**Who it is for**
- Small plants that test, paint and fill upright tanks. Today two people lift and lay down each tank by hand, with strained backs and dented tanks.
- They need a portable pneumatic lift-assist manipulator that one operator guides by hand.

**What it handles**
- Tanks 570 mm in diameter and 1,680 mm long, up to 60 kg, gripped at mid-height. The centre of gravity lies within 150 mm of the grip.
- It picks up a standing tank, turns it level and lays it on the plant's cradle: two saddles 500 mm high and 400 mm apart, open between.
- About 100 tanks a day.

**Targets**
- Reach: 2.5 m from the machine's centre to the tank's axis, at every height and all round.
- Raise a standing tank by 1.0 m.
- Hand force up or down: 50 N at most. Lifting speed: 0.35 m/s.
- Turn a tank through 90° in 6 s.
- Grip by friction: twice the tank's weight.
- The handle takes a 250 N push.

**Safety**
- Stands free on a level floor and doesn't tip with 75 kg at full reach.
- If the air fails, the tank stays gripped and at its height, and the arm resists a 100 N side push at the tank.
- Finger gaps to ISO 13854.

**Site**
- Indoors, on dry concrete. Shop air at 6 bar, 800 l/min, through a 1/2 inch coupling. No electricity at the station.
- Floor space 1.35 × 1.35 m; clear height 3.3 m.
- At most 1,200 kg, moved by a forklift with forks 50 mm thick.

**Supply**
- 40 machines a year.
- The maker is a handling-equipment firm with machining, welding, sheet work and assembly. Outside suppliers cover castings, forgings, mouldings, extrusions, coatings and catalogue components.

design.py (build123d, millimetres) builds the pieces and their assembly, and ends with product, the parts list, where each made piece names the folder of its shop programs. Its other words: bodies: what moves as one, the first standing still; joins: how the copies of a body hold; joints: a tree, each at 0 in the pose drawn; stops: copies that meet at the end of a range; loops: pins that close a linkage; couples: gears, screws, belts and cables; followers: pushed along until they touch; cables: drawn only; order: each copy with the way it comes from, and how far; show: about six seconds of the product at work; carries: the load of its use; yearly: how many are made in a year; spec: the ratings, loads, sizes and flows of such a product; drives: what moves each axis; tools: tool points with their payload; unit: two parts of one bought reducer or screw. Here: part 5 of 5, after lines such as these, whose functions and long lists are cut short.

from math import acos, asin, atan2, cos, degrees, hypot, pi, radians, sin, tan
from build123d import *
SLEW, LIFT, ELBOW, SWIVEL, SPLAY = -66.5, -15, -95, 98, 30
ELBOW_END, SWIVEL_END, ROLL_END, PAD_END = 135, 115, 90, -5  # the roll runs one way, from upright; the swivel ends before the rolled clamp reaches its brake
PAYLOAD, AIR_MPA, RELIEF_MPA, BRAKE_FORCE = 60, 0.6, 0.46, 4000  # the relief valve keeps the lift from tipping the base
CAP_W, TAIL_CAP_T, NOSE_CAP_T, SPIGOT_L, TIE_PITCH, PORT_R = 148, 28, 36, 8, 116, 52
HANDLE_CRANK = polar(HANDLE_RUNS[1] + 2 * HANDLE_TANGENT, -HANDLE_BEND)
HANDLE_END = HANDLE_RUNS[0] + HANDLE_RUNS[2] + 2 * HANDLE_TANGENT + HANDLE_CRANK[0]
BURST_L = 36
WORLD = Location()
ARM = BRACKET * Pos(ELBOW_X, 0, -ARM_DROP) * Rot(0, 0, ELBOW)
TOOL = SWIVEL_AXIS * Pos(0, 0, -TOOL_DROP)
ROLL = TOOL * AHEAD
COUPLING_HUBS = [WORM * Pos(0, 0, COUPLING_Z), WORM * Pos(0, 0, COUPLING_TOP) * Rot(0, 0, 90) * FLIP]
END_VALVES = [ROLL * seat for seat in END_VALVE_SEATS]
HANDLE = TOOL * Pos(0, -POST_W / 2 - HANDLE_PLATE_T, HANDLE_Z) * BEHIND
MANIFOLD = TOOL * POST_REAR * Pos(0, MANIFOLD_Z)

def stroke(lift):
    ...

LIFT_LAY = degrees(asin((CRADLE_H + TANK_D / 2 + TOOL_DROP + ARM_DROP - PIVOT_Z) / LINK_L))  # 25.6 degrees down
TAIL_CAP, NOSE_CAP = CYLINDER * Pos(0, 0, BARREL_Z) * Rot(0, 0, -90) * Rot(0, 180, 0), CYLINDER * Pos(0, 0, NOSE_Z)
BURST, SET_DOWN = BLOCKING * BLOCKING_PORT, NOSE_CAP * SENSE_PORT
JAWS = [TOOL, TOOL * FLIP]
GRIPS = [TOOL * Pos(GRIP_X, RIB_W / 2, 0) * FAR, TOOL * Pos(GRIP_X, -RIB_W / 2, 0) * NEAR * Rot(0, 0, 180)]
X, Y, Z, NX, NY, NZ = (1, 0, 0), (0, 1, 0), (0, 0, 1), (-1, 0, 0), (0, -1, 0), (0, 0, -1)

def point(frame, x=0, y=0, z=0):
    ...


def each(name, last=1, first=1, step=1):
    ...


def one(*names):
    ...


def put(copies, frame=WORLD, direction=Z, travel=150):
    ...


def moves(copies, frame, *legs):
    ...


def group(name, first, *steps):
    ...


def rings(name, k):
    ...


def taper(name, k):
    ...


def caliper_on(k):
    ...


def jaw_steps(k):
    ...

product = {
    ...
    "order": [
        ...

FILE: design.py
        group("roll shaft", "Roll shaft-1", put("Roll stop peg-1", ROLL, NZ, 30), put("@roll cover", ROLL, NZ, 195), put("Front spacer-1", ROLL, NZ, 155), put("Key-1", ROLL, Y, 20), put("Worm wheel-1", ROLL, NZ, 110),
              put("Rear spacer-1", ROLL, NZ, 50), put(rings("Rear bearing", 1), ROLL, NZ, 40), put("Roll nut-1", ROLL, NZ, 30)),
        group("worm", "Worm-1", put(rings("Worm bearing", 1), travel=30), put("Coupling hub-1", travel=20), put("Coupling screw-1", COUPLING_HUBS[0], X, 20)),
        group("roll unit", "Roll housing-1", put("@roll shaft", ROLL, Z, 120), put(each("Cover screw", 8), ROLL, Z, 30), put("@worm", travel=180), put(rings("Worm bearing", 2), WORLD, NZ, 50),
              put("Worm spacer-2", WORLD, NZ, 40), put("Worm shim-2", WORLD, NZ, 20), put("Worm cap-1", WORLD, NZ, 20), put(each("Worm cap screw", 2), WORLD, NZ, 30),
              put("Worm spacer-1", travel=40), put("Worm shim-1", travel=20), put("Coupling disc-1", travel=30), put(each("Housing dowel", 2), travel=30),
              *(put([f"Roll end valve-{k}", f"Roll end plunger-{k}"], place, Z, 50) for k, place in enumerate(END_VALVES, 1))),
        group("motor", one("Air motor", "Air motor rotor"), put("Coupling hub-2", WORLD, NZ, 20), put("Coupling screw-2", COUPLING_HUBS[1], X, 20)),
        group("handlebar", "Handle plate-1", put("Handlebar-1", HANDLE, X, 40), put("Hand grip-1", HANDLE, X, 130)),
        group("button box", "Button box-1", put("Stop button-1", HANDLE, Z, 30)),
        group("post", "Post foot-1", put("Post-1"), put("Post cap-1"), put("@roll unit", WORLD, NZ, 40), put(each("Housing screw", 4), travel=40), moves("@motor", TOOL, (0, 0, 40), (0, 80, 0)), put(each("Motor screw", 2), travel=30),
              put("Swivel stop peg-1", travel=40), put("Swivel disc-1", travel=80), put("Swivel spindle-1", travel=80), put(each("Tool screw", 6), travel=40), put("Stop buffer-2", travel=30),
              put("Tool valves-1", MANIFOLD, Z, 80), put(each("Valve screw", 16, 13), MANIFOLD, Z, 60), put([*each("Pilot regulator", 2), "Grip regulator-1"], TOOL, NY, 80), put(each("Valve screw", 22, 17), TOOL, NY, 60),
              put("Grip indicator-1", TOOL, X, 40), put("Post grommet-1", TOOL, NX, 70)),
        put("@post", WORLD, NZ, 170), put(taper("Swivel", 1), travel=70), put("Swivel nut-1", travel=50), put("Catch plate-2", travel=30), put("Catch bolt-2", travel=50), put("Swivel cap-1", travel=20), put(each("Cap screw", 8, 5), travel=30),
        put("Grease nipple-3", ARM, NY, 20), *caliper_on(3), put("@handlebar", HANDLE, X, 40), put(each("Handle screw", 4), HANDLE, X, 30), put("@button box", travel=30), put("Grip button-1", travel=30), put(each("Button box screw", 4), WORLD, NZ, 50),

        put("Centre block-1", ROLL, Z, 30), put(each("Centre screw", 4), ROLL, Z, 170), put(each("Guide rod", 2), TOOL, Y, 450), put(each("Set screw", 4), ROLL, Z, 30),
        *(step for k in (1, 2) for step in (put([f"Grip cylinder-{k}", f"Grip rod-{k}"], ROLL, Z, 120), put(each("Grip cylinder screw", 4 * k, 4 * k - 3), GRIPS[k - 1], Z, 160),
                                            put([f"Coupler stud-{k}", f"Coupler case-{k}"], GRIPS[k - 1], Z, 30), *jaw_steps(k), put(f"@jaw {k}", JAWS[k - 1], Y, 230), put(f"Rod screw-{k}", JAWS[k - 1], Y, 50))),
        put(each("Rod plug", 2), TOOL, Y, 20), put(each("Rod plug", 4, 3), TOOL, NY, 20), put(each("Grip check valve", 2), WORLD, NZ, 30), put("Tank valve-1", WORLD, NZ, 30), put(each("Tank valve screw", 2), WORLD, NZ, 40), put(each("Back rest", 2), TOOL, X, 20),
        put("Jaw valve-1", WORLD, NZ, 30), put(each("Jaw valve screw", 2), WORLD, NZ, 40),
        put("Lever pivot-1", travel=20), put("Timing lever-1", travel=30), put("Lever washer-1", travel=20), put("Lever screw-1", travel=40), put(each("Thrust washer", 4), travel=20), put(each("Timing link", 2), travel=30), put(each("Link pivot", 4), travel=30), put(each("Link screw", 4), travel=40),
        put("Supply plug-1"),
    ],
    "show": [
        {"move": {"slew": 22, "elbow": 55, "swivel": -25, "stroke": stroke(-19)}, "seconds": 1.6},
        {"move": {"grip": 47, "right pad": SPLAY, "left pad": SPLAY}, "seconds": 0.7},
        {"move": {"stroke": stroke(17)}, "seconds": 1.1},
        {"move": {"roll": ROLL_END, "slew": 75, "elbow": 110, "swivel": -90}, "seconds": 1.8},
        {"move": {"stroke": stroke(LIFT_LAY)}, "seconds": 1.1},  # the tank is laid on the saddles of its cradle, and the lower jaw opens between them
        {"move": {"grip": 0, "right pad": 0, "left pad": 0}, "seconds": 0.6},
    ],
    "carries": [{"on": ["Pad plate-1", "Pad plate-2"], "newtons": round(PAYLOAD * 9.81)}],
    "spec": {"grams": 1158000,
             "loads": [{"on": "Handlebar-1", "newtons": 250, "way": NZ, "at": point(HANDLE, HANDLE_END - 50, HANDLE_CRANK[1])}, {"in": "Barrel-1", "bar": 10 * AIR_MPA}],
             "flows": [{"of": "air", "bar": 10 * AIR_MPA, "in": point(BURST, 0, 0, BURST_L), "out": point(NOSE_CAP, 0, PORT_R, -SPIGOT_L - 2), "bore": 8}]},
}
